**Kick-off: robot vacuum cleaner that also wipes the floor**

Our customer is a consumer brand that sells floor care online under its own name. It wants an entry-level robot for flats with hard floors and short carpet, made by us under contract: 100,000 a year. The ex-works aim is 45 US dollars without the dock.

What it must do:
- Clean in ordered lanes, including along skirting boards, at 0.2 m/s or more.
- Go under low furniture: at most 90 mm high and 350 mm across.
- Weigh at most 2.6 kg empty.
- Hold 350 ml of dust (about 150 g) and 200 ml of water.
- Pull at least 1,000 Pa at the floor.
- Run two hours in normal cleaning, and draw no more than 20 W at full suction.
- Cross door sills of 15 mm, and never drive down a stair.
- Make no more than 65 dB(A) at 1 m.
- Let the owner empty the dust, clean the filter and fill the water without tools.
- Meet IEC 60335-2-2.

What it must work with, all from the brand's current range:
- Battery pack 56 x 70 x 19 mm, 150 g, 11.1 V, 2.0 Ah, with protection and thermistor.
- 19 V adapter with a 5.5 x 2.1 mm barrel plug.
- Dock with two floor contacts 54 mm apart and an infrared beacon.

We have moulding, painting, welding and final assembly in house. Nearby suppliers do board assembly, die casting, press work, turning, rubber, sheet converting, wire forming, cold heading, extrusion, sintering and printing. Tooling may be spread over three years.

---

**What the brief fixes before anything is drawn**

1. *Energy.* The pack holds 11.1 V x 2.0 Ah = 22.2 Wh. Two hours leave 11 W for everything.
2. *Weight.* 2.6 kg plus 0.35 kg of dust and water is 29 N. I count 12 N on each driven wheel and the rest on a caster.
3. *The sill.* A 60 mm wheel meets a 15 mm edge 60 degrees from its lowest point. The lever is √(30² − 15²) = 26 mm, so each wheel needs 12 N x 26 mm = 0.31 N m for a moment.

**Fitting a vacuum, a tank and a battery into one low disc**

4. *Round body.* It can turn on the spot against a wall. A square front reaches corners better but strikes furniture as it turns. Two side brushes do that work instead: their bristles reach 74 mm from the shafts, nearly 38 mm past the bumper strip.
5. *Gyroscope and wheel encoders, no laser turret.* A turret about 20 mm high on the 74 mm deck would come to 94 mm, above the limit, and would take a large share of the 45 dollars. A knob at the nose, whose top is at 84 mm, holds the all-round receiver for the dock's beacon.
6. *No roller brush.* Normal cleaning is budgeted at 0.95 A, or 10.5 W. A roller motor of about 4 W would cut running time to 1.5 hours. Dirt goes straight into a plain mouth with a silicone lip behind it.
7. *Bin in the middle, lifted out from above.* A bin at the rear would need a flat duct about 65 mm long from the mouth, where grit settles, and would compete with the tank for the rear edge. Here the mouth opens directly under the bin. The price is a lid with hinges and a latch.
8. *Battery ahead of the bin, fan behind it, tank under the fan.* The battery helps to balance the water.

**Getting over a sill**

9. The bottom cover stands 8 mm off the floor, so a 15 mm sill lifts the body by 7 mm, and by 10 under the cheeks of the mouth and the hubs of the side brushes. Fixed wheels could then hang in the air. Each gear case is therefore a swing arm about its motor's axis. The gear row gives 53.1 mm from pivot to axle, and 24 degrees of swing gives 53.1 x sin 24° = 21.6 mm of drop.
10. A tension spring pulls about 12 N on a horn 25.5 mm above the pivot: 12 x 25.5 / 53.1 = 5.8 N at the wheel. That is below the wheel's 12 N share, so the arms rest on their upper stops in normal driving.
11. The bumper's lower edge is at 16.7 mm out to about 60 degrees each side. Behind it a ramp on the bottom cover lifts the nose.

**Drives that share their gears**

12. *Wheels.* Four spur stages give 28/12 x 36/12 x 38/12 x 34/12 = 62.8. The motor's rated 4 mN m becomes 4 mN m x 62.8 x 0.62 = 0.16 N m, with 62 % efficiency in the gears. With the bridge limited to 0.65 A of the 1.4 A stall current, the peak is 25 mN m x 0.65/1.4 x 62.8 x 0.62 = 0.45 N m, above the 0.31 needed. At 80 rpm the robot moves at 0.25 m/s.
13. *Last mesh.* 0.45 N m at an 11.9 mm pitch radius is 38 N. Over 5.4 mm of face at module 0.7, with a form factor of 0.3, the nylon pinion sees about 33 MPa. Moist nylon yields at about 45 MPa, so this suits only a blocked wheel, hence the current limit; tooth life is to be tested.
14. *Axle.* Headed steel with hexagons for gear and wheel, in two 5 x 8 x 4 mm sintered bushes.
15. *Side brushes.* Three stages give 31.7 to 1: 0.9 mN m x 31.7 x 0.7 = 20 mN m at about 140 rpm. They use the wheel drive's second and third gears, so two gear tools serve all four drives. Nylon runs against acetal in every mesh but that of the brush motor's pinion, where the tooth load is smallest.

**Air from floor to vents**

16. A 10 x 50 mm throat passes 4 l/s at 8 m/s, enough to carry grit. A flap over the inlet keeps dust in when the bin is carried.
17. A 54 mm impeller at 15,000 rpm has a tip speed of 42 m/s. 1.2 x 42² is 2,100 Pa; a small fan reaches about half.
18. For noise, the fan stands on three rubber grommets under a hood with a foam pad, which leads the exhaust to twelve rear vents.
19. Foam seals are squeezed by about 30 %: 1.25 of 4 mm at the mouth, 0.9 of 3 mm at the filter.

**Sensing walls and stairs**

20. The bumper moves 4 mm in end gaps of 5 mm. Two sprung levers carry flags that clear a light beam when it is hit. At 0.25 m/s the travel lasts 16 ms, too short to stop in, so four infrared pairs behind a dark window slow the robot first.
21. Six drop sensors look down: four near the rim, and one behind each wheel, ahead of the tank. The front pair sits about 21 mm ahead of the trailing caster roller, so stopping in time takes at least 0.25² / (2 x 0.021) = 1.5 m/s². The rear pair sits 46 mm behind the axle, so in reverse it takes at least 0.25² / (2 x 0.046) = 0.7 m/s².

**Making 100,000 a year**

- *Mouldings:* this volume pays for steel tools, so screw bosses, snap catches and bearing seats are moulded in. PC-ABS for chassis, shells and cases; ABS for bin and tank; PC for windows; acetal and PA6 for gears; TPE for tyres and strip. Most walls are 1.6 to 3 mm, draft is usually 1 degree (0.6 on ribs and bosses), and faces where mould halves shut on each other lean 3 degrees. Visible shells are painted.
- *Metal:* axle and caster stem are cold headed and nickel plated; charging contacts are stamped from 0.8 mm brass.
- *Soft parts:* foam, felt and the silicone flap are die cut; the scraper lip is cut from an extruded profile.
- *Bought:* motors, battery, switches, latch, bushes, pins, screws, filter media, bristles and cloth.

**Assembly and service**

1. Build wheel arms, brush drives, fan, caster, bin, top, bumper and tank as units.
2. Fit contacts, drop sensors, caster and mouth to the chassis, then the arms, their housings and springs.
3. Add brush drives, duct, fan, hood and main board. On the main board, plugs with different pin-outs have different pin counts or sizes.
4. Set in the bin, plug in the top and screw it on from below. Plug in the bumper, slide it on, and lock it with the bottom cover.
5. Fit battery, door, brushes and tank.

Bin, filter, tank and caster come out by hand. A side brush needs a screwdriver.

**Check against the brief**

- Size: met. 312 mm across the bumper strip, 347 mm over the bristles on the diagonal, where they reach furthest and leave only 3 mm to spare; 84 mm high.
- Mass: met at 2.3 kg against 2.6.
- Speed: met at 11.1 V, 0.25 m/s against 0.2. At the pack's last 9 V only about 0.21 m/s is left; if load takes more, the gear ratio must fall.
- Ordered lanes: to be tested. Along skirting boards: not shown. No sensor looks sideways; one must be added, or following by touch proven.
- Dust, 350 ml: met, narrowly. About 420 ml under the cover, less 60 ml for inlet, filter and finger scoop, leaves 360 ml to the brim; how much fits before the filter clogs is to be tested. Wheels, battery and fan close in the well, so the room has to come from height: a bin 6 mm lower would lose 98 cm² x 6 mm = 59 ml and hold only 300 ml.
- Water, 200 ml: missed narrowly. About 151 cm² x 13 mm, less baffles and finger dish, is 190 ml. The tank's top, and with it chassis floor, duct and fan, must rise 3 mm, for which there is room under the deck: 151 cm² x 3 mm adds 45 ml, of which the ramp for the sill may take 35.
- Suction: to be tested, about 1,050 Pa expected with the mouth closed, so there is little reserve. The filter is the weak spot: 4 l/s through about 144 cm² of media is 0.28 m/s, which is fast. Its pressure loss has to be worked out, and may call for more pleats or a larger impeller. Short carpet without a roller: to be tested.
- Running time: 22.2 / 10.5 = 2.1 h on paper; to be tested, with little reserve for an ageing pack. If it falls short, the fan must run slower.
- Power: 1.8 A x 11.1 V = 20 W by budget, without reserve; a full pack's 12.6 V makes it 23 W, so the controller must hold the fan back. To be tested.
- Sill: clearance and torque suffice without the tank. Grip isn't shown: with both wheels at the edge it takes a friction of tan 60° = 1.7, and rubber gives about 1. Unless the tread proves to hook the edge, the wheels must grow. Missed on a narrow sill with the tank on, because its front edge hangs 5.4 mm below the bottom cover and can catch. That edge needs a ramp, with the cloth starting behind it; its slope has to be worked out from the tyres' grip.
- Stairs: to be tested forward and in reverse, with the tank on, also on dark floors. The braking that point 21 asks for is gentle in reverse. Without the rear pair nothing would look down behind the wheels, and the robot could back down a stair; it costs two sensors and two plugs.
- Noise: to be tested.
- Emptying, filter and filling without tools: met.
- IEC 60335-2-2: to be tested. A 3 A fuse, a side switch that cuts all drives, and a charger with timer and thermistor input are there for it.
- Battery and plug: met, with a 57.6 x 86 mm bay and a 5.5 x 2.1 mm jack. Dock contacts: 54 mm apart, as asked, but 8.2 mm up; you must tell us whether the dock reaches them. Homing on the dock's beacon: to be tested.
- Cost: not costed; that must be done before release. The gyroscope, the plain mouth and the shared gears serve it.

The model that follows doesn't yet have the deeper tank with its ramp. It must be drawn before you pay for tools.

design.py (build123d, millimetres) builds the pieces and their assembly, and ends with product, the parts list, where each made piece names the folder of its shop programs. Its other words: bodies: what moves as one, the first standing still; joins: how the copies of a body hold; joints: a tree, each at 0 in the pose drawn; stops: copies that meet at the end of a range; couples: gears, screws, belts and cables; followers: pushed along until they touch; rolls: how it runs on the floor; springs: their two ends; cables: drawn only; order: each copy with the way it comes from, and how far; show: about six seconds of the product at work; along: threaded on before the wire is fixed; limbs: a latch, tab or flap that bends as part of its piece; yearly: how many are made in a year; spec: the ratings, loads, sizes and flows of such a product; drives: what moves each axis; tools: tool points with their payload. Part 1 of 4:

FILE: design.py
"""Robot vacuum cleaner: two sprung drive wheels, two side brushes, a suction fan, a bin under the lid and a mop tank."""

import math

from build123d import *


# Mouldings
BASE = 3  # wall of the chassis, the rear wall and the lid
WALL = 2.2
THIN = 1.8  # wall of the small mouldings
DRAFT = 1
DEEP_DRAFT = 0.6  # on bosses, ribs and wells
SHUT_DRAFT = 3  # where one half of a mould shuts on the other
END_LAND, END_BEVEL = 0.4, 25  # the inner corner at the end of a tall wall is bevelled, from this land at its foot to nothing at its top
ROOT_R, RIB_ROOT_R = 0.8, 0.5  # at the feet of walls and posts, and of ribs; the corner of a shell has half its wall
PLAY = 0.2
GATE_SINK, GATE_DIMPLE = 0.5, 2  # depth and width of the dimple that hides the scar of a gate
BIG, SMALL = 2.9, 2.2  # thread-forming screws
PILOT = {BIG: 2.3, SMALL: 1.75}
CLEAR = {BIG: 3.3, SMALL: 2.6}
BOSS = {BIG: 6, SMALL: 4.6}
FLANGE_D, FLANGE_T = 8, 0.6  # washer head of the screws that keep springs, levers and grommets on
LEAD_IN = 0.4  # chamfer at the mouth of a bore
SIDES = (1, -1)  # left, right

# Deck, lid and display
HEIGHT = 84
DECK_R, DECK_Z = 132, 74
DECK_UNDER = DECK_Z - WALL
LEDGE_R, LEDGE_X, LEDGE_Z = 140.6, -2, 71
LID_Z, LID_GAP = DECK_Z - BASE, 0.9
LID_REAR, LID_FRONT = -124, 55.5
LID_SHOULDER, LID_CORNER = (-82, 81.5), (68.5, 79)
PUSH_MARK_X, PUSH_MARK_PITCH = -106.5, 1.7
RECESS_Z, RECESS_UNDER = 69.4, 66.6  # floor under the lid
WINDOW_X, WINDOW_T = 82, 2
WINDOW_GATE = (WINDOW_X + 3.5, 0)  # on its underside
BUTTON_X, BEZEL_SIZE, KEY_SIZE, KEY_TRAVEL = 69, (17.6, 20.6), (13, 16), 0.3
BEZEL_Z = 70.6
KNOB_X, KNOB_D, KNOB_LENS_D, KNOB_CAP_Z, KNOB_SPIGOT_D = 141.5, 16, 15, 80.5, 12.6
KNOB_CONE_Z, KNOB_RING_D, RECEIVER_Z, RECEIVER_SIZE, RECEIVER_DOME = 77.7, 12.8, 71.5, (4.6, 5, 3), 1.8
HINGE_X, HINGE_Y, HINGE_Z = 78, 73, 70
HINGE_W, HINGE_T, HINGE_D, HINGE_R = 11, 3.5, 3, 13.2  # arm's section, pivot, inside of the hook
HINGE_SCREWS_X, HINGE_FOOT_Z, HINGE_FOOT_T = (50, 57), 67, 4.5
KEEPER_SCREW, KEEPER_Z, KEEPER_T = (-0.5, 11.5), 65.4, 2  # from the middle of the pivot
LATCH_X, LATCH_D, LATCH_PRESS, LATCH_LIFT = -118.5, 8, 1, 4
PUSHER_AT, PUSHER_D, PUSHER_L, PUSHER_LIFT = (-99, -57), 6, 26, 11  # it lifts the freed lid for a finger
LID_OPEN = 90

# Rim, rear wall and bumper
RIM_IN, RIM_OUT, RIM_Z, RIM_UNDER = 137.5, 144, 73.5, 71.4
RIM_KNEE = RIM_UNDER - 3  # where the inside of the wall turns toward the rim
SKIRT_R, SKIRT_Z = 149.6, 10.2
REAR_END, BUMPER_END = -1, 4
BUMPER_X, BUMPER_R, BUMPER_WALL, BUMPER_TRAVEL = 3, 156, 2, 4
BULGE = ((151.6, 68), (143, 72))  # the bumper's shoulder, from its upright wall to the rim
BULGE_Z, TUCK_R = 60, 40
VISOR_ANGLE, VISOR_TOP, VISOR_T = 81, 51, 1.8  # the bumper's window
VISOR_MID = 35  # its two ends lean by the draft of a shut-off about this height
STRIP_R, STRIP_TOP, STRIP_FOOT = 158, 28, 1.3
RAIL_Z, RAIL_TOP, RAIL_IN = 16.7, 18.7, 141.5
RAIL_RAMP = ((27, SKIRT_Z), (75, RAIL_Z))  # the lower edge clears a sill of 15 out to 60 degrees on each side
RAIL_POST_R, RAIL_POST_ANGLES, RAIL_POST_Z = 146.5, (44, 76), 52
FINGER_ANGLES = (-62, -30, -8, 8, 30, 62)
TAB_AT, TAB_W, SLEEVE_D = (123, 57), 12, 6
END_LUG_X, END_LUG_Y, END_LUG_LEAD = (14, 48), (135, 146), (2, 1)
STRIKER_X, STRIKER_Y = 97.5, 111
VENT_YS, VENT_W, VENT_Z = range(-46, 0, 4), 2.4, (28, 52)
PORT_ANGLE, SWITCH_Z, JACK_Z = -96, 51, 33
SWITCH_CUT, JACK_D = (13.5, 8.5), 8  # rocker cut-out; panel socket for a 5.5 x 2.1 barrel plug

# Chassis
COVER_Z, BELLY_Z, PLATE_Z = 8, 10.2, 19  # undersides of bottom cover, belly and rim
FLOOR_Z, PLATE_TOP = BELLY_Z + BASE, PLATE_Z + BASE
PLATE_FRONT_R, PLATE_REAR_R = 141, 146
BELLY = ((-56.5, 93), (60, 93), (120, 38))  # left half
BELLY_SLOPE = 10
SPRUE_AT, SPRUE_D = (-21, 0), 5  # on the belly
LOW_BOSS_Z = 17.6
SHELL_POSTS, POST_Z, PILLAR_D = ((-60, 122), (74, 114), (128, 45)), 50, 9
REAR_POST_R, REAR_POST_ANGLES = 141, (103, 150)
WELL_X, WELL_Y = (-51.8, 24.8), 79
BAY_X, BAY_Y, BAY_Z = (34, 91.6), 43, 31.5
BATTERY_SIZE, BATTERY_Y, BATTERY_Z = (56, 70, 19), -7, 11  # three 18650 cells
BAY_MID = sum(BAY_X) / 2
DOOR_GATE_X = BAY_MID + 12
DOOR_SCREW, COVER_SCREWS, MOUTH_SCREW = (BAY_MID, 50), ((33, 66), (-38, 58)), (9, 58)
COVER_REAR, RAMP_R, RAMP_Z, COVER_RIM_Z = -54, 134.5, 15.8, 16.4
MOUTH_X, MOUTH_FRONT, THROAT, MOUTH_NECK, LIP_X, LIP_L = 9, 26.6, (10, 50), (20, 86), -5, 90  # 4 litres a second pass the throat at 8 m/s
NECK_TOP = LOW_BOSS_Z - 2.75  # the bin squeezes its seal by nearly a third
CONTACT_AT, CONTACT_W, CONTACT_T, CONTACT_R, CONTACT_Z, CONTACT_SCREW_Y = (107, 27), 12, 0.8, 0.8, 8.2, 37.5
CLIFF_AT, CLIFF_SIZE, CLIFF_EAR, CLIFF_Z = ((132, 13), (134.5, 68)), (16, 8.8), 12, (17, 27)  # radius and angle of the drop sensors
REAR_CLIFF_AT = (-51, 109)  # the drop sensors behind the wheels
CLIFF_WALL, CLIFF_EYES_X, CLIFF_BORE = 1.2, (-3.6, 1.8), 4
FENCE_R, FENCE_T, FENCE_ARCS = 140, 2.6, ((0, 19), (75, 89), (103, 126), (136, 157))  # walls along the chassis' edge
RIB_T, RIB_H, RIBS_X, RIBS_Y, RIBS_R, RIBS_FRONT = 1.8, 9, (-70, -85, -100), (62, 77, 92, 107), 133, -57

# Caster
CASTER_X, CASTER_TRAIL, CASTER_WELL_D, CASTER_ROOF, CASTER_TOP = 114, 7, 34, 24, 34
FORK_D, FORK_Z, ROLLER_D, ROLLER_W, ROLLER_PIN_L = 31.6, (8.4, 23), 18, 13, 18
STEM_D, STEM_Z, STEM_COLLAR_D, STEM_GROOVE_D, GRIP_RING_D, GRIP_WIRE = 4, (18.2, 35.8), 6, 3.2, 4.6, 0.45
GRIP_CONE_H, GRIP_CONE_ANGLE = 0.7, 20  # at the top of the socket; it closes the grip ring when the caster is pulled out
FORK_RAMP = ((0, 2.4), (13, FORK_Z[0]))  # its cheeks hand the edge of a sill to the roller, 45 degrees under its axle

# Gears: module, teeth of the pinion, teeth of the wheel
STAGES = ((0.5, 12, 28), (0.5, 12, 36), (0.6, 12, 38), (0.7, 12, 34))
BRUSH_STAGES = (*STAGES[1:3], (0.7, 12, 40))
SHIFT, BACKLASH = 0.3, 0.1
CASE_FLOOR, CASE_ROOM, END_PLAY = 2.5, 11, 0.2
CASE_RIM = CASE_FLOOR + CASE_ROOM
CASE_H = CASE_RIM + CASE_FLOOR
PIN_D, PIN_L, PINION_W, PINION_CAP, SHAFT_D, WHEEL_SHAFT_D = 2, 14, 4, 1, 2, 2.3
GRIP = 0.05  # of a moulding on a pin, a knurled shaft or a hexagon
PIN_BORE, PIN_SEAT, PIN_SLIP = PIN_D - GRIP, PIN_D - 0.01, PIN_D + 0.1
HUB_D, GATE_R = 4.2, 3.8  # hubs of the cluster gears, with the thrust collars that they run on; radius of their gates
UPPER_LAYER = 5  # wheels of the second layer start this far above the floor
CLUSTERS = (((0.6, 3.6), (3.6, 9.2)), ((UPPER_LAYER, 8.4), (0.5, UPPER_LAYER)), ((0.6, 4.4), (4.4, 10.5)))  # heights of each wheel and its pinion

# Wheel modules
AXLE_X, WHEEL_D, WHEEL_W, WHEEL_Y, RIM_D, TREAD_BLOCKS = -5, 60, 15, 112, 50, 18
AXLE_Z = WHEEL_D / 2
WHEEL_AXES = [sum(m * (p + w) / 2 for m, p, w in STAGES[:k]) for k in range(len(STAGES) + 1)]
ARM_L = WHEEL_AXES[-1]
PIVOT_X = AXLE_X + ARM_L
ARM_Y, ARM_R, ARM_WALL, COLLAR_R, STUB_D, ARM_DROP = 93.5, 15.8, 1.9, 17, 8, 24
ARM_SCREWS = ((13.5, 11.9), (44, 13.1))
AXLE_D, BUSH_D, BUSH_L, BUSH_LIP, GEAR_HEX, WHEEL_HEX, KNURL_D = 5, 8, 4, 1, 5.5, 4, 3.4
WHEEL_MOTOR_D, WHEEL_MOTOR_L, WHEEL_MOTOR_BOSS, WHEEL_MOTOR_HOLES = 27.7, 37.8, 10, 8  # 385 can
HORN_X, HORN_RAMP, HORN_EYE_X, HORN_EYE_D, SPRING_Z, SPRING_POST_X = (-10.5, 2.5), (2.8, 1.6), -0.2, 2.2, 55.5, -20
WHEEL_SPRING_D, WHEEL_SPRING_WIRE = 6.4, 0.7  # it pulls 12 N, and presses the wheel down with 6
WHEEL_BAY_X, WHEEL_BAY_Y, TYRE_GAP = (-37, 31, 65.7), (90.3, 111.8, 129.3), 1.7
ROOF_Z, HOUSING_WALL = 47.6, 1.9
ROOF_TOP = ROOF_Z + HOUSING_WALL
HOUSING_EARS = ((-43, 100), (AXLE_X, 135.2), (37.5, 118.5))
DROP_SWITCH_AT, DROP_SWITCH_T, DROP_SWITCH_PITCH, DROP_PLUNGER_X, DROP_SWITCH_TRAVEL = (53.2, 101.8), 5.3, 8.3, 3.6, 1.4

# Side brushes and bumper levers
BRUSH_AT, BRUSH_R = (85, 90), 74
BRUSH_HUB_R, BRUSH_HUB_Z, TUFT_Z, TUFT_SLOPE, TUFT_BEND = 10, 4.6, 7.2, 20, 100  # the tufts leave the rim of the hub raked down
BRUSH_TURNS = (19, -1)
BOX_ANGLE, BOX_Z = -62, PLATE_TOP + PLAY
BRUSH_AXES = [sum(m * (p + w) / 2 for m, p, w in BRUSH_STAGES[k:]) for k in range(len(BRUSH_STAGES) + 1)]
BOX_EAR, BOX_SCREWS = (21, 18.8), ((-18, 0), (29.5, 15.2), (29.5, -15.2))
BRUSH_SHAFT_D, BRUSH_KEY, BRUSH_NECK_D, BRUSH_SEAT_Z, BRUSH_SHOULDER_Z, FELT_T = 8, 5, 12, 8.6, 15, 1.5
BRUSH_MOTOR_D, BRUSH_MOTOR_L, BRUSH_MOTOR_BOSS, BRUSH_MOTOR_HOLES = 24.4, 12.3, 6, 8.5  # 300 can
LEVER_UP, LEVER_T, LEVER_HUB, LEVER_PIVOT_D, LEVER_TIP_R = 6.5, 3, 6, 5.6, 2
LEVER_SPRING_X, LEVER_SPRING_L, LEVER_SPRING_D, LEVER_SPRING_WIRE, FORK_X, FORK_SIZE = 11, 11, 4.2, 0.35, 27, (10, 6, 13)

# Air path
BIN_X, BIN_Y, BIN_TOP, BIN_WALL = (-49.8, 24.5), (-71.1, 76.5), 64, 2.4
BIN_Z, BIN_MID = LOW_BOSS_Z, sum(BIN_X) / 2
COVER_TOP, COVER_SEAL_T, COVER_SEAL_SQUEEZE, COVER_OPEN = BIN_TOP + BIN_WALL, 3, 1.1, 261.5
BIN_LIFT, HEEL_Y = 170, 51.4  # so far out, the open cover clears the deck; its heels then lie on the bin's wall
KNUCKLE_X, KNUCKLE_D, KNUCKLE_W = 22, 4.4, 4  # of the hinge of the cover, from the middle of the bin
SCOOP_X, SCOOP_Y, SCOOP_DEPTH = (-8, 14), 17, 9  # for a finger under the handle
CHIMNEY_TOP, FLAP_T, FLAP_PEG, FLAP_PEG_D = 35, 0.5, (-1.6, 16), 3.6
OUTLET_Y, OUTLET_Z, SEAL_W = 27, (23.4, 32), 4
FILTER_SIZE, FILTER_PLEATS, FILTER_SEAL_W, FILTER_SEAL_T, FILTER_GAP = (34.3, 90, 12), 28, 3.5, 3, 2.1
FILTER_FLANGE, FILTER_WEDGE = (3, 2.9), 3  # width and mean thickness of the wedges on its sides, and their angle
HANDLE_Y, HANDLE_Z, HANDLE_REACH, HANDLE_T, HANDLE_GRIP, HANDLE_PIN_L = 46, 68.5, 32, 4, 8, 8
CATCH_Z, CATCH_W, CATCH_T, CATCH_GAP, CATCH_BARB, CATCH_TRAVEL = 42, 16, 1.7, 3, 0.9, 1.5  # root and sizes of the arm that holds the cover shut
FAN_X, EYE_D, IMPELLER_D, VANES = -98, 26, 54, 9
DUCT_TOP, DUCT_EAR, DUCT_EAR_Z = 33.8, (-90, 30), 27.4
HOOD_X, HOOD_Y, HOOD_R, HOOD_TOP, HOOD_WALL, HOOD_EARS = -56, 51.4, 145.6, 55, 2.4, ((-64, 54.4), (-112, 54.4))
FAN_Z, FAN_H, FAN_MOTOR_D, FAN_MOTOR_L, FAN_MOTOR_HOLES = 35.8, 11.6, 28, 11, 8
VOLUTE_R, VOLUTE_STEP, FAN_OUTLET, EXHAUST_FOAM_AT = 33, 2.5, (-38, -12), (-124, -28)
FAN_MOUNTS, FAN_SCREWS = ((43, 55), (38.5, 170), (44.5, 305)), ((37.6, 25), (34, 125), (40.4, 262))  # radius, angle
GROMMET_T, GROMMET_HOLE, GROMMET_BORE = 1.5, 6, 4

# Mop
TANK_R, TANK_X, TANK_Z, TANK_WALL = 143, -57.5, (2.6, 17.2), 1.6
CLIP_ANGLE, CLIP_W, CLIP_Z = 131, 12, 31
TONGUE_AT, TONGUE_SIZE, TONGUE_TOP = (-63, 69.5), (2, 9), 25  # they keep the tank from sliding off its catches
FILLER_AT, FILLER_D, WICK_AT, WICK_D = (-80, 0), 12, (-88, 50), 6
PLUG_TAB, DISH_Y, DISH_W, DISH_DEPTH = (8, 19), (10, 34), 18, 8  # width and reach of the tab of the plug, and the dish for a finger under it
TAPES_AT = ((TANK_X - 12, 60), (TANK_X - 12, -60), (-125, 0))

# Boards
BOARD_T = 1.6
MAIN_Z, MAIN_OUTLINE, MAIN_SCREWS = 39, ((33, 46), (92, 46), (92, 33), (120, 33)), ((38.5, 31), (87, 31))
DISPLAY_Z, DISPLAY_X, DISPLAY_Y, DISPLAY_SCREWS = 63, (59.5, 121), 27, ((66, 20), (116, 18))
DIGITS_X, LAMPS_X, LAMPS_Y = 104, 91, (-12, -4, 4, 12)
CLIFF_WIRES_X, BIN_EYE_AT = 5.9, (34.6, -7.5)
SENSOR_Z, SENSOR_R, SENSOR_ANGLE, SENSOR_SCREW_ANGLES, SENSOR_POST_ANGLE = 36, (142.4, 151.2), 38, (-27, 13.5, 27), -13
EYE_ANGLES, EYE_PITCH, HOMING_PITCH = (-33, -9, 9, 33), 5.2, 9  # the infrared pairs, and the two receivers that steer to the dock
SHADE_R, SHADE_T, SHADE_CELL, SHADE_FIN = (143.4, 151.8), 1.4, (11.4, 3.4), 8  # their black shade: width and height of a cell, height of its fin
SOCKET_PITCH, SOCKET_H, POWER_PITCH, POWER_H = 2, 8, 2.5, 9.8  # JST PH and JST XH, with their plugs
SOCKETS = {  # pins, middle and turn on the main board; only sockets with the same pin-out take the same plug
    "left wheel": (7, (51, 41.5), 0), "right wheel": (7, (51, -41.5), 180),
    "left brush": (2, (104, 28.5), 0), "right brush": (2, (104, -28.5), 180),
    "left sensors": (9, (80.5, 41.5), 0), "right sensors": (9, (80.5, -41.5), 180),
    "left rear drop": (5, (52, 33.5), 0), "right rear drop": (5, (52, -33.5), 180),
    "fan": (4, (37.5, 6), 90), "jack": (3, (37.5, 20), 90),
    "bumper": (10, (115.5, 0), 270), "contacts": (3, (115.5, -19), 270), "display": (6, (115.5, 20), 270)}
BATTERY_SOCKET, SWITCH_SOCKET = (3, (66, 38), 0), (2, (37.5, -20), 90)  # JST XH; the first is under the board, over a hole in the battery bay
DISPLAY_SOCKET = (6, (82, 21), 0)
SENSOR_SOCKETS = {"bumper": (10, -19.5), "receiver": (3, 18)}  # pins and angle on the obstacle sensor board

FOOT = (Align.CENTER, Align.CENTER, Align.MIN)


def polar(r, angle, about=(0, 0)):
    return about[0] + r * math.cos(math.radians(angle)), about[1] + r * math.sin(math.radians(angle))


def pairs(*points):
    """Each point, and its mirror image on the right side."""
    return [(x, side * y) for x, y in points for side in SIDES]


def whole(half):
    """The outline of which the left half is given from rear to front."""
    return [(x, -y) for x, y in half] + list(half)[::-1]


def lean(height, draft=DRAFT):
    return height * math.tan(math.radians(draft))


def oblong(x0, x1, y0, y1, r=0):
    return polygon([(x0, y0), (x1, y0), (x1, y1), (x0, y1)], r)


def centred(length, width, r=0, at=(0, 0)):
    return oblong(at[0] - length / 2, at[0] + length / 2, at[1] - width / 2, at[1] + width / 2, r)


def polygon(points, r=0):
    with BuildSketch() as outline:
        Polygon(*points, align=None)
        if r:
            fillet(outline.vertices(), r)
    return outline.sketch


def disc(d, at=(0, 0)):
    with BuildSketch() as outline:
        with Locations(at):
            Circle(d / 2)
    return outline.sketch


def hexagon(flats):
    with BuildSketch() as outline:
        RegularPolygon(flats / 2, 6, major_radius=False)
    return outline.sketch


def drafted(outline, z0, z1, draft=DRAFT):
    """The outline at z0, narrowing toward z1."""
    face = outline.face() if outline.face().normal_at().Z > 0 else -outline.face()
    rise = Vector(0, 0, abs(z1 - z0))
    body = Solid.extrude_taper(face, rise, draft) if draft else Solid.extrude(face, rise)
    return (body if z1 > z0 else body.mirror(Plane.XY)).moved(Location((0, 0, z0)))


def edges_at(shape, z):
    return shape.edges().filter_by(lambda edge: all(abs((edge @ k).Z - z) < 0.001 for k in (0, 0.5, 1)))


def rounded(outline, z0, z1, r, draft=DRAFT):
    """The same, with a radius round its end at z1."""
    body = drafted(outline, z0, z1, draft)
    return body.fillet(r, edges_at(body, z1))


def footed(body, z, r=ROOT_R):
    """A body that stands on a face at z, or hangs from it, with a radius round its foot."""
    box = body.bounding_box()
    floor = drafted(oblong(box.min.X - 3, box.max.X + 3, box.min.Y - 3, box.max.Y + 3), z, z + math.copysign(1, z - box.center().Z), 0)
    both = floor.fuse(body).solid()
    return both.fillet(r, edges_at(both, z).filter_by(lambda edge: max(edge.bounding_box().size - box.size) < 1)).cut(floor).solid()


def rooted(outline, z0, z1, r=ROOT_R, draft=DEEP_DRAFT):
    return footed(drafted(outline, z0, z1, draft), z0, r)


def raise_up(outlines, z0, z1, draft=DRAFT, mode=Mode.ADD):
    """One outline, or a list of them."""
    add([drafted(outline, z0, z1, draft) for outline in (outlines if isinstance(outlines, list) else [outlines])], mode=mode)


def pocket(outlines, z0, z1, draft=DRAFT):
    raise_up(outlines, z0, z1, draft, Mode.SUBTRACT)


def posts(places, d, z0, z1, draft=DEEP_DRAFT, mode=Mode.ADD):
    """Round posts from z0 to z1, d across at z1."""
    height = abs(z1 - z0)
    with Locations(*[Location((x, y, z0), (0 if z1 > z0 else 180, 0, 0)) for x, y in places]):
        if draft:
            Cone(d / 2 + lean(height, draft), d / 2, height, align=FOOT, mode=mode)
        else:
            Cylinder(d / 2, height, align=FOOT, mode=mode)


def rooted_posts(places, d, z0, z1, r=ROOT_R):
    """Posts with a radius round their feet."""
    post = rooted(disc(d + 2 * lean(abs(z1 - z0), DEEP_DRAFT)), z0, z1, r)
    add([Pos(*at) * post for at in places])


def holes(places, d, z0, z1, draft=0):
    posts(places, d, z0, z1, draft, Mode.SUBTRACT)


def lead_ins(places, d, z, way, size=LEAD_IN):
    """Chamfers at the mouths of holes that go up (way 1) or down (-1) from z."""
    holes(places, d, z, z + way * size, 45)


def pilots(places, screw, mouth, floor):
    holes(places, PILOT[screw] - 2 * lean(abs(mouth - floor), DEEP_DRAFT), mouth, floor, DEEP_DRAFT)


def screw_bosses(places, screw, z0, z1, floor=None):
    """Bosses from z0 to z1, cored from their tips down to floor."""
    posts(places, BOSS[screw], z0, z1)
    pilots(places, screw, z1, z0 if floor is None else floor)


def cross_holes(places, d, length, axis="y", mode=Mode.SUBTRACT):
    with Locations(*places):
        Cylinder(d / 2, length, rotation=(90, 0, 0) if axis == "y" else (0, 90, 0), mode=mode)


def turned(profile, about=(0, 0), start=0, arc=360):
    """A profile of (radius, z) points swept round an upright axis; a pair of points is an arc through the first to the second."""
    with BuildSketch(Plane.XZ) as section:
        with BuildLine():
            here = profile[0]
            for step in [*profile[1:], profile[0]]:
                if isinstance(step[0], tuple):
                    ThreePointArc(here, *step)
                    here = step[1]
                else:
                    Line(here, step)
                    here = step
        make_face()
    return Solid.revolve(section.sketch.face(), arc, Axis.Z).moved(Location((*about, 0), (0, 0, start)))


def ramp(start, end):
    """All that lies under a slope between two (x, z) points, and under the levels behind and ahead of it."""
    far = 2 * BUMPER_R
    with BuildPart() as wedge:
        with BuildSketch(Plane.XZ):
            Polygon((-far, -far), (far, -far), (far, end[1]), end, start, (-far, start[1]), align=None)
        extrude(amount=far, both=True)
    return wedge.part.solid()


def beyond(solid, at, normal):
    """What lies of a solid on the side of a plane that its normal points to."""
    return solid.split(Plane(at, z_dir=normal))


def ring(d0, d1, length):
    with BuildPart() as tube:
        Cylinder(d1 / 2, length, align=FOOT)
        Cylinder(d0 / 2, length, align=FOOT, mode=Mode.SUBTRACT)
    return tube.part


KEEPER_SCREWS = pairs(*[(HINGE_X + x, HINGE_Y + y) for x, y in pairs(KEEPER_SCREW)])
REAR_POSTS = pairs(*[polar(REAR_POST_R, a) for a in REAR_POST_ANGLES])
RAIL_POSTS = pairs(*[polar(RAIL_POST_R, a, (BUMPER_X, 0)) for a in RAIL_POST_ANGLES])
SENSOR_SCREWS = [polar(RAIL_POST_R, a, (BUMPER_X, 0)) for a in SENSOR_SCREW_ANGLES]
EYE_PLACES = [Location((BUMPER_X, 0), angle) for angle in EYE_ANGLES]
SENSOR_SOCKET_PLACES = {name: Location((*polar(RAIL_POST_R, a, (BUMPER_X, 0)), SENSOR_Z + BOARD_T), (0, 0, a - 90)) for name, (_, a) in SENSOR_SOCKETS.items()}
CLIFF_PLACES = [*[Location((*polar(r, side * a), 0), (0, 0, side * (a - 90))) for r, a in CLIFF_AT for side in SIDES],
                *[Location((REAR_CLIFF_AT[0], side * REAR_CLIFF_AT[1], 0), (0, 0, -90 * side)) for side in SIDES]]
BOX_PLACES = {side: Location((BRUSH_AT[0], side * BRUSH_AT[1], BOX_Z), (0, 0, side * BOX_ANGLE)) for side in SIDES}
ARM_PLACES = {side: Plane((PIVOT_X, side * ARM_Y, AXLE_Z), x_dir=(-1, 0, 0), z_dir=(0, side, 0)).location for side in SIDES}
FAN_PLACE = Location((FAN_X, 0, FAN_Z))


def spot(place, *point):
    """Where a point of a placed piece lies."""
    return tuple((place * Location(point)).position)


# ---------------------------------------------------------------- top shell, lid and display


def lid_outline(grow=0):
    x, y = LID_SHOULDER
    with BuildSketch() as outline:
        with BuildLine():
            rear = ThreePointArc((x, -y), (LID_REAR, 0), (x, y))
            TangentArc(LID_SHOULDER, LID_CORNER, tangent=rear % 1)
            TangentArc((x, -y), pairs(LID_CORNER)[1], tangent=-(rear % 0))
            ThreePointArc(LID_CORNER, (LID_FRONT, 0), pairs(LID_CORNER)[1])
        make_face()
        fillet(outline.vertices().group_by(Axis.X)[-1], 1)
        if grow:
            offset(amount=grow)
    return outline.sketch


def well_outline(grow=0):
    return oblong(WELL_X[0] - grow, WELL_X[1] + grow, -WELL_Y - grow, WELL_Y + grow, 5 + grow)


def knob_notch():
    holes([(KNOB_X - BUMPER_TRAVEL, 0)], KNOB_D + 2 * PLAY, DECK_Z, LEDGE_Z)


def hinge_slot(side):
    y, half = side * HINGE_Y, HINGE_W / 2 + 0.8
    return drafted(oblong(HINGE_SCREWS_X[0] - 5, HINGE_X - 6, y - half, y + half), RECESS_UNDER, DECK_UNDER, 3)


def make_top_shell():
    ledge_under, window_z = LEDGE_Z - WALL, DECK_Z - WINDOW_T
    with BuildPart() as shell:
        posts([(LEDGE_X, 0)], 2 * LEDGE_R, ledge_under, LEDGE_Z, 0)
        posts([(0, 0)], 2 * DECK_R, LEDGE_Z, DECK_Z, 0)
        fillet(shell.edges().group_by(Axis.Z)[-1], 0.6)
        holes([(0, 0)], 2 * (DECK_R - WALL), ledge_under, DECK_UNDER)
        with BuildSketch(Plane.XY.offset(DECK_UNDER)):  # floor under the display window
            Circle(DECK_R - 1)
            split(bisect_by=Plane.YZ.offset(WINDOW_X - THIN))
        extrude(amount=window_z - WALL - DECK_UNDER)
        pocket(oblong(WINDOW_X, DECK_R + 1, -DECK_R, DECK_R), DECK_Z, window_z, 0)
        raise_up(lid_outline(LID_GAP + THIN), DECK_UNDER, RECESS_UNDER, 2)
        pocket(lid_outline(LID_GAP), DECK_Z, RECESS_Z, 2)
        posts([(KNOB_X - BUMPER_TRAVEL - 2, 0)], KNOB_D + 2, ledge_under, LEDGE_Z, 0)
        knob_notch()
        pocket(oblong(RIM_IN - 1.5, BUMPER_R, -10, 10), LEDGE_Z, ledge_under, 0)  # way for the receiver's lead
        pocket(centred(BEZEL_SIZE[0] + 2 * PLAY, BEZEL_SIZE[1] + 2 * PLAY, 2.2, (BUTTON_X, 0)), DECK_Z, DECK_UNDER, 0)
        pocket(centred(14, 42, 1, (DIGITS_X, 0)), window_z, ledge_under, 0)
        holes([(LAMPS_X, y) for y in LAMPS_Y], 4, window_z, ledge_under)
        holes([WINDOW_GATE], 4, window_z, window_z - GATE_SINK - PLAY, 20)  # room for the scar of the window's gate
        pocket(well_outline(0.4), RECESS_Z, RECESS_UNDER, 0)
        holes(REAR_POSTS, BOSS[BIG] + 0.8, LEDGE_Z, ledge_under)
        screw_bosses(pairs(*SHELL_POSTS), BIG, ledge_under, POST_Z)
        screw_bosses(pairs(*DISPLAY_SCREWS), SMALL, DECK_UNDER, DISPLAY_Z + BOARD_T, DISPLAY_Z + 7.4)
        screw_bosses(KEEPER_SCREWS, SMALL, DECK_UNDER, KEEPER_Z, KEEPER_Z + 5.4)
        for side in SIDES:  # hinge bearings
            add(hinge_slot(side), mode=Mode.SUBTRACT)
            for y in (-1, 1):
                raise_up(centred(8, 2, 0, (HINGE_X, side * HINGE_Y + y * (HINGE_W / 2 + PLAY + 1))), DECK_UNDER, KEEPER_Z)
            pocket(centred(HINGE_D + 2 * PLAY, HINGE_W + 5.2, 0, (HINGE_X, side * HINGE_Y)), KEEPER_Z, HINGE_Z + HINGE_D / 2 + 0.1)
        posts(pairs((DROP_SWITCH_AT[0], DROP_SWITCH_AT[1] - 1.5)), 2.4, DECK_UNDER, ROOF_TOP + DROP_SWITCH_T + 0.1)  # they keep the drop switches seated
        for at, d in (((LATCH_X, 0), LATCH_D), (PUSHER_AT, PUSHER_D)):
            posts([at], d + 3, RECESS_UNDER, RECESS_Z - 6)
            holes([at], d, RECESS_Z, RECESS_Z - 6)
    return shell.part


def make_lid():
    with BuildPart() as lid:
        raise_up(lid_outline(), LID_Z, DECK_Z, 0)
        fillet(lid.edges().group_by(Axis.Z)[-1], 0.5)
        dots = [(PUSH_MARK_X + row * PUSH_MARK_PITCH, (k - row / 2) * PUSH_MARK_PITCH) for row in range(5) for k in range(row + 1)]
        holes(dots, 1, DECK_Z, DECK_Z - 0.2)  # where the finger presses
        screw_bosses(pairs(*[(x, HINGE_Y) for x in HINGE_SCREWS_X]), SMALL, LID_Z, HINGE_FOOT_Z, LID_Z + 1.6)
        holes([(LATCH_X, 0)], LATCH_D + PLAY, LID_Z, LID_Z + 0.6)  # seat of the latch's strike
    return lid.part


def make_hinge_arm():
    """About its pivot: x forward, y up."""
    outer, foot, front = HINGE_R + HINGE_T, HINGE_FOOT_Z - HINGE_Z, HINGE_T - HINGE_D / 2
    with BuildSketch() as section:
        Circle(outer)
        Circle(HINGE_R, mode=Mode.SUBTRACT)
        add(oblong(-outer, front, -outer, foot), mode=Mode.INTERSECT)
        add(oblong(-HINGE_D / 2, front, -HINGE_R - 1, 0))
        add(oblong(HINGE_SCREWS_X[0] - 3 - HINGE_X, -HINGE_R - 1, foot - HINGE_FOOT_T, foot))
    with BuildPart() as arm:
        for side in SIDES:
            raise_up(section.sketch, 0, side * HINGE_W / 2, DEEP_DRAFT)
        Cylinder(HINGE_D / 2 - 0.1, HINGE_W + 5)
        cross_holes([(x - HINGE_X, foot - HINGE_FOOT_T / 2) for x in HINGE_SCREWS_X], CLEAR[SMALL], HINGE_FOOT_T)
    return arm.part


def make_hinge_keeper():
    """About the pivot, on the ends of the bearing cheeks."""
    reach, cheek = KEEPER_SCREW[1] + 3, HINGE_W / 2 + PLAY + 1
    with BuildPart() as keeper:
        with BuildSketch():
            add(oblong(-3.5, 6, -reach, reach, 1))
            add(oblong(-4, 2.8, -cheek + 0.9, cheek - 0.9), mode=Mode.SUBTRACT)
            with Locations(*pairs(KEEPER_SCREW)):
                Circle(CLEAR[SMALL] / 2, mode=Mode.SUBTRACT)
        extrude(amount=-KEEPER_T)
        for side in SIDES:  # tongues that close the bearings
            raise_up(centred(HINGE_D, 1.8, 0, (0, side * cheek)), 0, HINGE_Z - HINGE_D / 2 - 0.1 - KEEPER_Z)
    return keeper.part


def make_display_window():
    with BuildPart() as window:
        posts([(0, 0)], 2 * DECK_R, DECK_Z - WINDOW_T, DECK_Z, 0)
        fillet(window.edges().group_by(Axis.Z)[-1], 0.6)
        split(bisect_by=Plane.YZ.offset(WINDOW_X + PLAY))
        knob_notch()
    return window.part


def make_button_bezel():
    length, width = BEZEL_SIZE
    with BuildPart() as bezel:
        raise_up(centred(length + 2.4, width + 4.4, 2), BEZEL_Z, DECK_UNDER, 0)
        raise_up(centred(length, width, 2), DECK_UNDER, DECK_Z, 0)
        chamfer(bezel.edges().group_by(Axis.Z)[-1], 0.4)
        pocket(centred(KEY_SIZE[0] + 2 * PLAY, KEY_SIZE[1] + 2 * PLAY, 1.2), BEZEL_Z, DECK_Z, 0.6)
        for side in SIDES:  # legs that stand on the display board
            raise_up(centred(10, 1.6, 0, (0, side * (width / 2 + 1))), BEZEL_Z, DISPLAY_Z + BOARD_T)
    return bezel.part


def make_start_button():
    (length, width), flange = KEY_SIZE, BEZEL_Z - 0.3
    with BuildPart() as key:  # it rests on the switch, and its flange only keeps it in
        raise_up(centred(length + 2.4, width + 2.4, 2), flange - 1.1, flange, 0)
        raise_up(centred(length, width, 1), flange, DECK_Z + PLAY)
        chamfer(key.edges().group_by(Axis.Z)[-1], 0.4)
        pocket(centred(length - 3, width - 3, 0.5), flange - 1.1, DECK_Z - 1.4)
        posts([(0, 0)], 2.4, DECK_Z - 1.4, DISPLAY_Z + BOARD_T + 5)  # stem on the switch
    return key.part


# ---------------------------------------------------------------- rear wall and bumper


def skirt_r(z):
    return SKIRT_R - lean(z - SKIRT_Z)


def bumper_r(z):
    return BUMPER_R - lean(z - VISOR_TOP)


def rim_body():
    knee = RIM_Z - 4.7
    return turned([(0, SKIRT_Z), (SKIRT_R, SKIRT_Z), (skirt_r(knee), knee), (RIM_OUT, RIM_Z), (0, RIM_Z)])


def rim_room():
    return turned([(0, SKIRT_Z), (SKIRT_R - BASE, SKIRT_Z), (skirt_r(RIM_KNEE) - BASE, RIM_KNEE), (RIM_OUT - 0.8, RIM_UNDER), (RIM_IN, RIM_UNDER),
                   (RIM_IN, RIM_Z - 0.4), (RIM_IN + 0.4, RIM_Z), (0, RIM_Z)])


def bulge(inset=0):
    """The bumper's body: round in front, tucked in on a smaller radius at each end."""
    (r1, z1), (r2, z2) = BULGE
    axis_r = BUMPER_R - TUCK_R

    def profile(less):
        shoulder = ((r1 - 0.75 * inset - less, z1 - 0.7 * inset), (r2 - 0.3 * inset - less, z2 - inset))
        return [(0, SKIRT_Z), (bumper_r(SKIRT_Z) - inset - less, SKIRT_Z), (bumper_r(BULGE_Z) - inset - less, BULGE_Z), shoulder, (0, z2 - inset)]

    end = turned(profile(axis_r), polar(axis_r, VISOR_ANGLE, (BUMPER_X, 0)), VISOR_ANGLE, 60)
    return [turned(profile(0), (BUMPER_X, 0), -VISOR_ANGLE, 2 * VISOR_ANGLE), end, end.mirror(Plane.XZ)]


def wall_place(height):
    """On the rear wall's face, where switch and jack sit: z points out, x up."""
    out = Vector(*polar(1, PORT_ANGLE), lean(1))
    return Plane((*polar(skirt_r(height), PORT_ANGLE), height), x_dir=(*polar(-lean(1), PORT_ANGLE), 1), z_dir=out).location


def wall_cutters():
    """What the side cores take out of the rear wall, by the way that each is drawn."""
    vents = [Plane.YZ * drafted(centred(VENT_W, VENT_Z[1] - VENT_Z[0], 1, (y, sum(VENT_Z) / 2)), -190, -136, 0) for y in VENT_YS]
    switch_x, jack_x = [polar(skirt_r(z) - BASE / 2, PORT_ANGLE)[0] for z in (SWITCH_Z, JACK_Z)]
    switch = Plane.XZ * drafted(centred(SWITCH_CUT[1] + 0.3, SWITCH_CUT[0], 0, (switch_x, SWITCH_Z)), 140, 190, 0)
    return {"-X": vents, "-Y": [switch, Solid.make_cylinder(JACK_D / 2 + 0.25, 50, Plane((jack_x, -140, JACK_Z), z_dir=(0, -1, 0)))]}


def end_trim(x, way):
    """The plane of a drafted end face; what is kept lies toward way."""
    return Plane((x, 0, SKIRT_Z), z_dir=(way, 0, -lean(1, DEEP_DRAFT)))


def end_bevels(foot, head, way):
    """What the core takes off the inner corners of two end faces, so that the mould parts aslant across them, from outside at the foot to inside at the head."""
    depth, reach = 2 * BASE, 40
    section = polygon([(0, 0), (-way * reach, 0), (-way * reach, -depth), (way * lean(depth, END_BEVEL), -depth)][::way])
    left = Solid.extrude(Pos(foot) * section.face(), Vector(head) - Vector(foot))
    return [left, left.mirror(Plane.XZ)]


def rear_bevels():
    head = (REAR_END - lean(RIM_KNEE - SKIRT_Z, DEEP_DRAFT), skirt_r(RIM_KNEE) - BASE - 0.1, RIM_KNEE)
    return end_bevels((REAR_END, SKIRT_R - END_LAND, SKIRT_Z), head, -1)


def bumper_bevels():
    tuck_x, tuck_y = polar(BUMPER_R - TUCK_R, VISOR_ANGLE, (BUMPER_X, 0))

    def on_end(z, inset):
        x = BUMPER_END + lean(z - SKIRT_Z, DEEP_DRAFT)
        return x, tuck_y + math.sqrt((bumper_r(z) - BUMPER_R + TUCK_R - inset) ** 2 - (tuck_x - x) ** 2), z

    return end_bevels(on_end(SKIRT_Z, END_LAND), on_end(BULGE_Z, BUMPER_WALL + 0.1), 1)


def make_rear_wall():
    with BuildPart() as wall:
        add(rim_body())
        add(rim_room(), mode=Mode.SUBTRACT)
        split(bisect_by=end_trim(REAR_END, -1))
        add(rear_bevels(), mode=Mode.SUBTRACT)
        screw_bosses(REAR_POSTS, BIG, RIM_UNDER + 0.3, POST_Z, RIM_UNDER - 0.3)
        for cutters in wall_cutters().values():  # exhaust vents, switch and charging jack
            add(cutters, mode=Mode.SUBTRACT)
    return wall.part


def visor_wedge(z0, z1, gap=0):
    """The wedge between the bumper's two legs, widest at z0."""
    reach, tip = BUMPER_R + 30, BUMPER_X + gap - lean(VISOR_MID - z0, SHUT_DRAFT - DEEP_DRAFT)
    x, y = polar(reach, VISOR_ANGLE, (tip, 0))
    return drafted(polygon([(tip, 0), (x, -y), (reach, -y), (reach, y), (x, y)]), z0, z1, SHUT_DRAFT)


def gussets(reach):
    return [oblong(KNOB_X - 1, reach, side * 7.6 - 0.9, side * 7.6 + 0.9) for side in SIDES]  # they carry the knob


def make_bumper_shell():
    visor_in = bumper_r(VISOR_TOP) - BUMPER_WALL - VISOR_T - 2 * 0.1
    with BuildPart() as finger:  # it backs the window
        add(turned([(visor_in - 1.4, VISOR_TOP - 1), (visor_in, VISOR_TOP - 1), (visor_in + 0.1, VISOR_TOP + 2.2), (BUMPER_R - 1.2, VISOR_TOP + 2.2),
                    (BUMPER_R - 1.5, BULGE_Z + 2), (BULGE[0][0] - 1.4, BULGE[0][1] - 0.3)], start=-2, arc=4))
        raise_up(oblong(RIM_OUT, STRIP_R, -0.8, 0.8), BULGE[0][1], VISOR_TOP - 1, DEEP_DRAFT, Mode.INTERSECT)
    with BuildPart() as shell:
        add(bulge())
        add(rim_body())
        posts([(KNOB_X, 0)], KNOB_D, RIM_Z - 6, RIM_Z)
        add(bulge(BUMPER_WALL), mode=Mode.SUBTRACT)
        add(rim_room(), mode=Mode.SUBTRACT)
        split(bisect_by=end_trim(BUMPER_END, 1))
        add(bumper_bevels(), mode=Mode.SUBTRACT)
        add(visor_wedge(SKIRT_Z - 1, VISOR_TOP, 0.4), mode=Mode.SUBTRACT)
        posts([(KNOB_X, 0)], KNOB_D - 0.1, RIM_UNDER, RIM_Z, 0)
        holes([(KNOB_X, 0)], KNOB_SPIGOT_D + PLAY, RIM_Z, RIM_Z - 6)
        with BuildPart(mode=Mode.PRIVATE) as bosses:
            screw_bosses(RAIL_POSTS, SMALL, RIM_Z, RAIL_POST_Z, RAIL_POST_Z + 7)
            raise_up(gussets(BUMPER_R + 2), RIM_Z, RIM_Z - 7.5)
            add(bulge(BUMPER_WALL / 2)[0], mode=Mode.INTERSECT)
        raise_up(gussets(RIM_OUT - 0.5), RIM_Z, RIM_Z - 7.5)
        add(bosses.part)
        add([Location((BUMPER_X, 0, 0), (0, 0, angle)) * finger.part for angle in FINGER_ANGLES])
    return shell.part


def visor_r(z):
    return bumper_r(z) - BUMPER_WALL - 0.1


def make_bumper_window():
    z0, z1 = RAIL_TOP + STRIP_FOOT, VISOR_TOP + 2
    with BuildPart() as window:
        add(turned([(visor_r(z0) - VISOR_T, z0), (visor_r(z0), z0), (visor_r(z1), z1), (visor_r(z1) - VISOR_T, z1)], (BUMPER_X, 0), -90, 180))
        add(visor_wedge(SKIRT_Z - 1, z1 + 1, 0.6), mode=Mode.INTERSECT)
    return window.part


def make_bumper_strip():
    seat = RAIL_TOP + STRIP_FOOT
    inner, outer = visor_r(seat) - VISOR_T, visor_r(seat)
    with BuildPart() as strip:
        add(turned([(inner - 1.4, RAIL_TOP), (STRIP_R, RAIL_TOP), (STRIP_R - 0.2, STRIP_TOP - 2), ((STRIP_R - 0.8, STRIP_TOP - 0.6), (STRIP_R - 2.2, STRIP_TOP)),
                    (outer + 0.1, STRIP_TOP), (outer, seat), (inner, seat), (inner - 0.1, seat + 2), (inner - 1.3, seat + 2)], (BUMPER_X, 0), -90, 180))
        add(visor_wedge(SKIRT_Z - 1, STRIP_TOP + 1, 0.6), mode=Mode.INTERSECT)
    return strip.part


def make_bumper_rail():
    x, y = TAB_AT
    with BuildPart() as rail:
        add(turned([(RAIL_IN, RAIL_Z), (bumper_r(RAIL_Z) - WALL - 0.2, RAIL_Z), (bumper_r(SKIRT_Z) - WALL, SKIRT_Z), (bumper_r(SKIRT_Z), SKIRT_Z),
                    (bumper_r(RAIL_TOP), RAIL_TOP), (RAIL_IN, RAIL_TOP)], (BUMPER_X, 0), -90, 180))
        add(visor_wedge(SKIRT_Z - 1, RAIL_TOP + 1, 0.6), mode=Mode.INTERSECT)
        add(ramp(*RAIL_RAMP), mode=Mode.SUBTRACT)
        with BuildSketch(Plane.XY.offset(RAIL_Z)):  # slotted tabs
            for side in SIDES:
                add(centred(22, TAB_W, 4, (x + 5, side * y)))
            with Locations(*pairs((x + BUMPER_TRAVEL / 2, y))):
                SlotOverall(SLEEVE_D + BUMPER_TRAVEL + 0.1, SLEEVE_D + 0.6, mode=Mode.SUBTRACT)
        extrude(amount=RAIL_TOP - RAIL_Z)
        run, rise = END_LUG_LEAD
        for side in SIDES:  # lugs that slide under the chassis' rim and hold the bumper's ends down
            lug = drafted(oblong(*END_LUG_X, *sorted(side * edge for edge in END_LUG_Y), 2), RAIL_Z, RAIL_TOP, 0)
            add(beyond(lug, (END_LUG_X[0], 0, RAIL_TOP - rise), (rise, 0, -run)))
        posts(RAIL_POSTS, 7.2, RAIL_TOP, RAIL_POST_Z)
        for side in SIDES:  # strikers for the levers
            raise_up(centred(2.2, 9, 0, (STRIKER_X + 0.85, side * (STRIKER_Y - 0.5))), RAIL_TOP, BOX_Z + CASE_H + LEVER_UP + 3, DEEP_DRAFT)
        holes(RAIL_POSTS, 4.6, RAIL_Z, RAIL_POST_Z - THIN, DEEP_DRAFT)
        holes(RAIL_POSTS, CLEAR[SMALL], RAIL_POST_Z, RAIL_Z)
        screw_bosses(SENSOR_SCREWS, SMALL, RAIL_TOP, SENSOR_Z, RAIL_TOP + 1)
        posts([polar(RAIL_POST_R, SENSOR_POST_ANGLE, (BUMPER_X, 0))], 2.6, RAIL_TOP, SENSOR_Z)  # under the board, beside its socket
    return rail.part


def make_knob_lens():
    r, ring_r, spigot_r, foot = KNOB_LENS_D / 2, KNOB_RING_D / 2, KNOB_SPIGOT_D / 2, RIM_UNDER + PLAY
    _, width, height = RECEIVER_SIZE
    roof = RECEIVER_Z + height + RECEIVER_DOME + 0.3
    with BuildPart() as lens:  # level light from all sides meets the polished hollow cone at 45 degrees, and is wholly reflected down to the receiver
        add(turned([(0, KNOB_CONE_Z), (0.3, KNOB_CONE_Z), (0.3 + KNOB_CAP_Z - KNOB_CONE_Z, KNOB_CAP_Z), (ring_r - 1.2, KNOB_CAP_Z), (ring_r - 1.15, KNOB_CAP_Z + 1.2),
                    (ring_r, KNOB_CAP_Z + 1.2), (ring_r, KNOB_CAP_Z), (r - 0.1, KNOB_CAP_Z), (r, RIM_Z), (spigot_r, RIM_Z), (spigot_r, foot), (4, foot), (3.9, roof), (0, roof)]))
        for side in SIDES:  # stepped ribs seat the receiver
            raise_up(centred(1.6, 2, 0, (0, side * (width / 2 + 1.03))), RECEIVER_Z + height, foot, 0)
            raise_up(centred(1.6, 2.6, 0, (0, side * (RECEIVER_DOME + 1.4))), roof, RECEIVER_Z + height, 0)
    return lens.part


def make_knob_cap():
    r, bore = KNOB_D / 2, KNOB_RING_D / 2 + 0.05
    with BuildPart() as cap:  # it keeps dust and lamplight out of the lens
        add(turned([(0, HEIGHT), (0, HEIGHT - 1.6), (bore, HEIGHT - 1.6), (bore + 0.03, KNOB_CAP_Z), (r, KNOB_CAP_Z), (r - 0.1, HEIGHT - 0.5), (r - 0.6, HEIGHT)]))
    return cap.part


def shade_chambers():
    """An emitter's and a phototransistor's, in each cell; they open toward the window."""
    width, height = SHADE_CELL
    return [drafted(place * oblong(SHADE_R[0] + 1.2, SHADE_R[1] + 2, *sorted((side * 0.6, side * (width / 2 - 1.2)))), 0, height - 1.2, 3) for place in EYE_PLACES for side in SIDES]

def make_sensor_shade():
    """It lies on the obstacle sensor board, and keeps the emitters' light and the window's glare from the eyes."""
    (r0, r1), (width, height), about = SHADE_R, SHADE_CELL, (BUMPER_X, 0)
    with BuildPart() as shade:
        add(turned([(r0, 0), (r1, 0), (r1, SHADE_T), (r0, SHADE_T)], about, EYE_ANGLES[0], EYE_ANGLES[-1] - EYE_ANGLES[0]))
        raise_up([place * oblong(r0 - 0.3, r1 + 0.1, -width / 2, width / 2) for place in EYE_PLACES], 0, height)
        add(shade_chambers(), mode=Mode.SUBTRACT)
        raise_up(Pos(*about) * oblong(r0 + 0.1, r1 - 0.1, -0.7, 0.7), SHADE_T, SHADE_FIN)  # each homing receiver sees only its own side
        windows = [(0, 0.8, HOMING_PITCH + 2), (0, -HOMING_PITCH - 2, -0.8), (SENSOR_SOCKETS["bumper"][1], -11.6, 11.6), (SENSOR_SOCKETS["receiver"][1], -4.8, 13)]
        pocket([Location(about, angle) * oblong(r0 - 2, r1 - 2.6, y0, y1) for angle, y0, y1 in windows], 0, SHADE_T, 0)
        holes(SENSOR_SCREWS, CLEAR[SMALL], 0, SHADE_T)
    return shade.part


# ---------------------------------------------------------------- chassis and underside


def belly_outline(inset=0):
    with BuildSketch() as outline:
        add(polygon(whole(BELLY), 8))
        if inset:
            offset(amount=-inset)
    return outline.sketch


def wheel_bay(side=1, grow=0):
    (x0, x1, x2), (y0, y1, y2) = WHEEL_BAY_X, WHEEL_BAY_Y
    corners = [(x0 - grow, y0 - grow), (x2 + grow, y0 - grow), (x2 + grow, y1 + grow), (x1 + grow, y1 + grow), (x1 + grow, y2 + grow), (x0 - grow, y2 + grow)]
    return polygon([(x, side * y) for x, y in corners][::side], 1.5 + grow / 2)


def battery_bay(grow=0):
    return oblong(BAY_X[0] - grow, BAY_X[1] + grow, -BAY_Y - grow, BAY_Y + grow, 1.5 + grow)


def saddles(sides=(1,), mode=Mode.SUBTRACT):
    """The two bearings of a swing arm, half in the chassis and half in the wheel housing."""
    y0, y1, _ = WHEEL_BAY_Y
    cross_holes([(PIVOT_X, side * (y0 - 1), AXLE_Z) for side in sides], 2 * ARM_R + PLAY, 5, mode=mode)
    cross_holes([(PIVOT_X, side * (y1 + 1), AXLE_Z) for side in sides], STUB_D + 0.15, 5, mode=mode)


CLIFF_SCREWS = [spot(place, CLIFF_EAR, 0, 0)[:2] for place in CLIFF_PLACES]
BOX_EARS = [spot(BOX_PLACES[side], BOX_EAR[0], way * BOX_EAR[1], 0)[:2] for side in SIDES for way in SIDES]
BOX_EAR_Z = BOX_Z + CASE_RIM - 2
FAN_POSTS = [polar(r, a, (FAN_X, 0)) for r, a in FAN_MOUNTS]
PILLARS = pairs(*SHELL_POSTS) + REAR_POSTS
CLIP_PLACES = [Location((0, 0, 0), (0, 0, side * CLIP_ANGLE)) for side in SIDES]


def clip_slot():
    return oblong(TANK_R - 3.4, TANK_R + 0.4, -CLIP_W / 2 - 0.6, CLIP_W / 2 + 0.6)


def plate_outline():
    with BuildSketch() as outline:
        Circle(PLATE_REAR_R)
        split(bisect_by=Plane.YZ.offset(REAR_END - 1), keep=Keep.BOTTOM)
        Circle(PLATE_FRONT_R)
    return outline.sketch


def fences():
    """The walls along the edge of the chassis, blended into the pillars."""
    top, arcs = POST_Z + 1, [(-FENCE_ARCS[0][1], FENCE_ARCS[0][1]), *[(side * start, side * end) for start, end in FENCE_ARCS[1:] for side in SIDES]]
    sectors = [polygon([(0, 0), *[polar(200, a) for a in sorted(arc)]]) for arc in arcs]
    with BuildSketch() as plan:
        add(sectors)
        Circle(FENCE_R, mode=Mode.INTERSECT)
        Circle(FENCE_R - FENCE_T, mode=Mode.SUBTRACT)
        with Locations(*PILLARS):
            Circle(PILLAR_D / 2 + lean(top - PLATE_TOP, DEEP_DRAFT))
        corners = plan.vertices().filter_by(lambda corner: min(abs(math.hypot(corner.X, corner.Y) - r) for r in (FENCE_R, FENCE_R - FENCE_T)) < 0.001)
        fillet(corners.filter_by(lambda corner: min(math.dist((corner.X, corner.Y), at) for at in PILLARS) < PILLAR_D), ROOT_R + 0.2)
    plate = drafted(plate_outline(), PLATE_TOP, top + 1, DEEP_DRAFT)
    return [rooted(face, PLATE_TOP, top) & plate for face in plan.faces()]


def chassis_ribs():
    """A grid over each end of the tank."""
    with BuildSketch() as grid:
        add([oblong(x - RIB_T / 2, x + RIB_T / 2, RIBS_Y[0], math.sqrt(RIBS_R ** 2 - x ** 2)) for x in RIBS_X])
        add([oblong(-math.sqrt(RIBS_R ** 2 - y ** 2), RIBS_FRONT, y - RIB_T / 2, y + RIB_T / 2) for y in RIBS_Y])
        fillet(grid.vertices(), RIB_ROOT_R + 0.2)
    left = rooted(grid.sketch, PLATE_TOP, PLATE_TOP + RIB_H, RIB_ROOT_R)
    return [left, left.mirror(Plane.XZ)]


def duct_gap():
    return centred(10, 2 * OUTLET_Y + 7, 0, (WELL_X[0], 0))
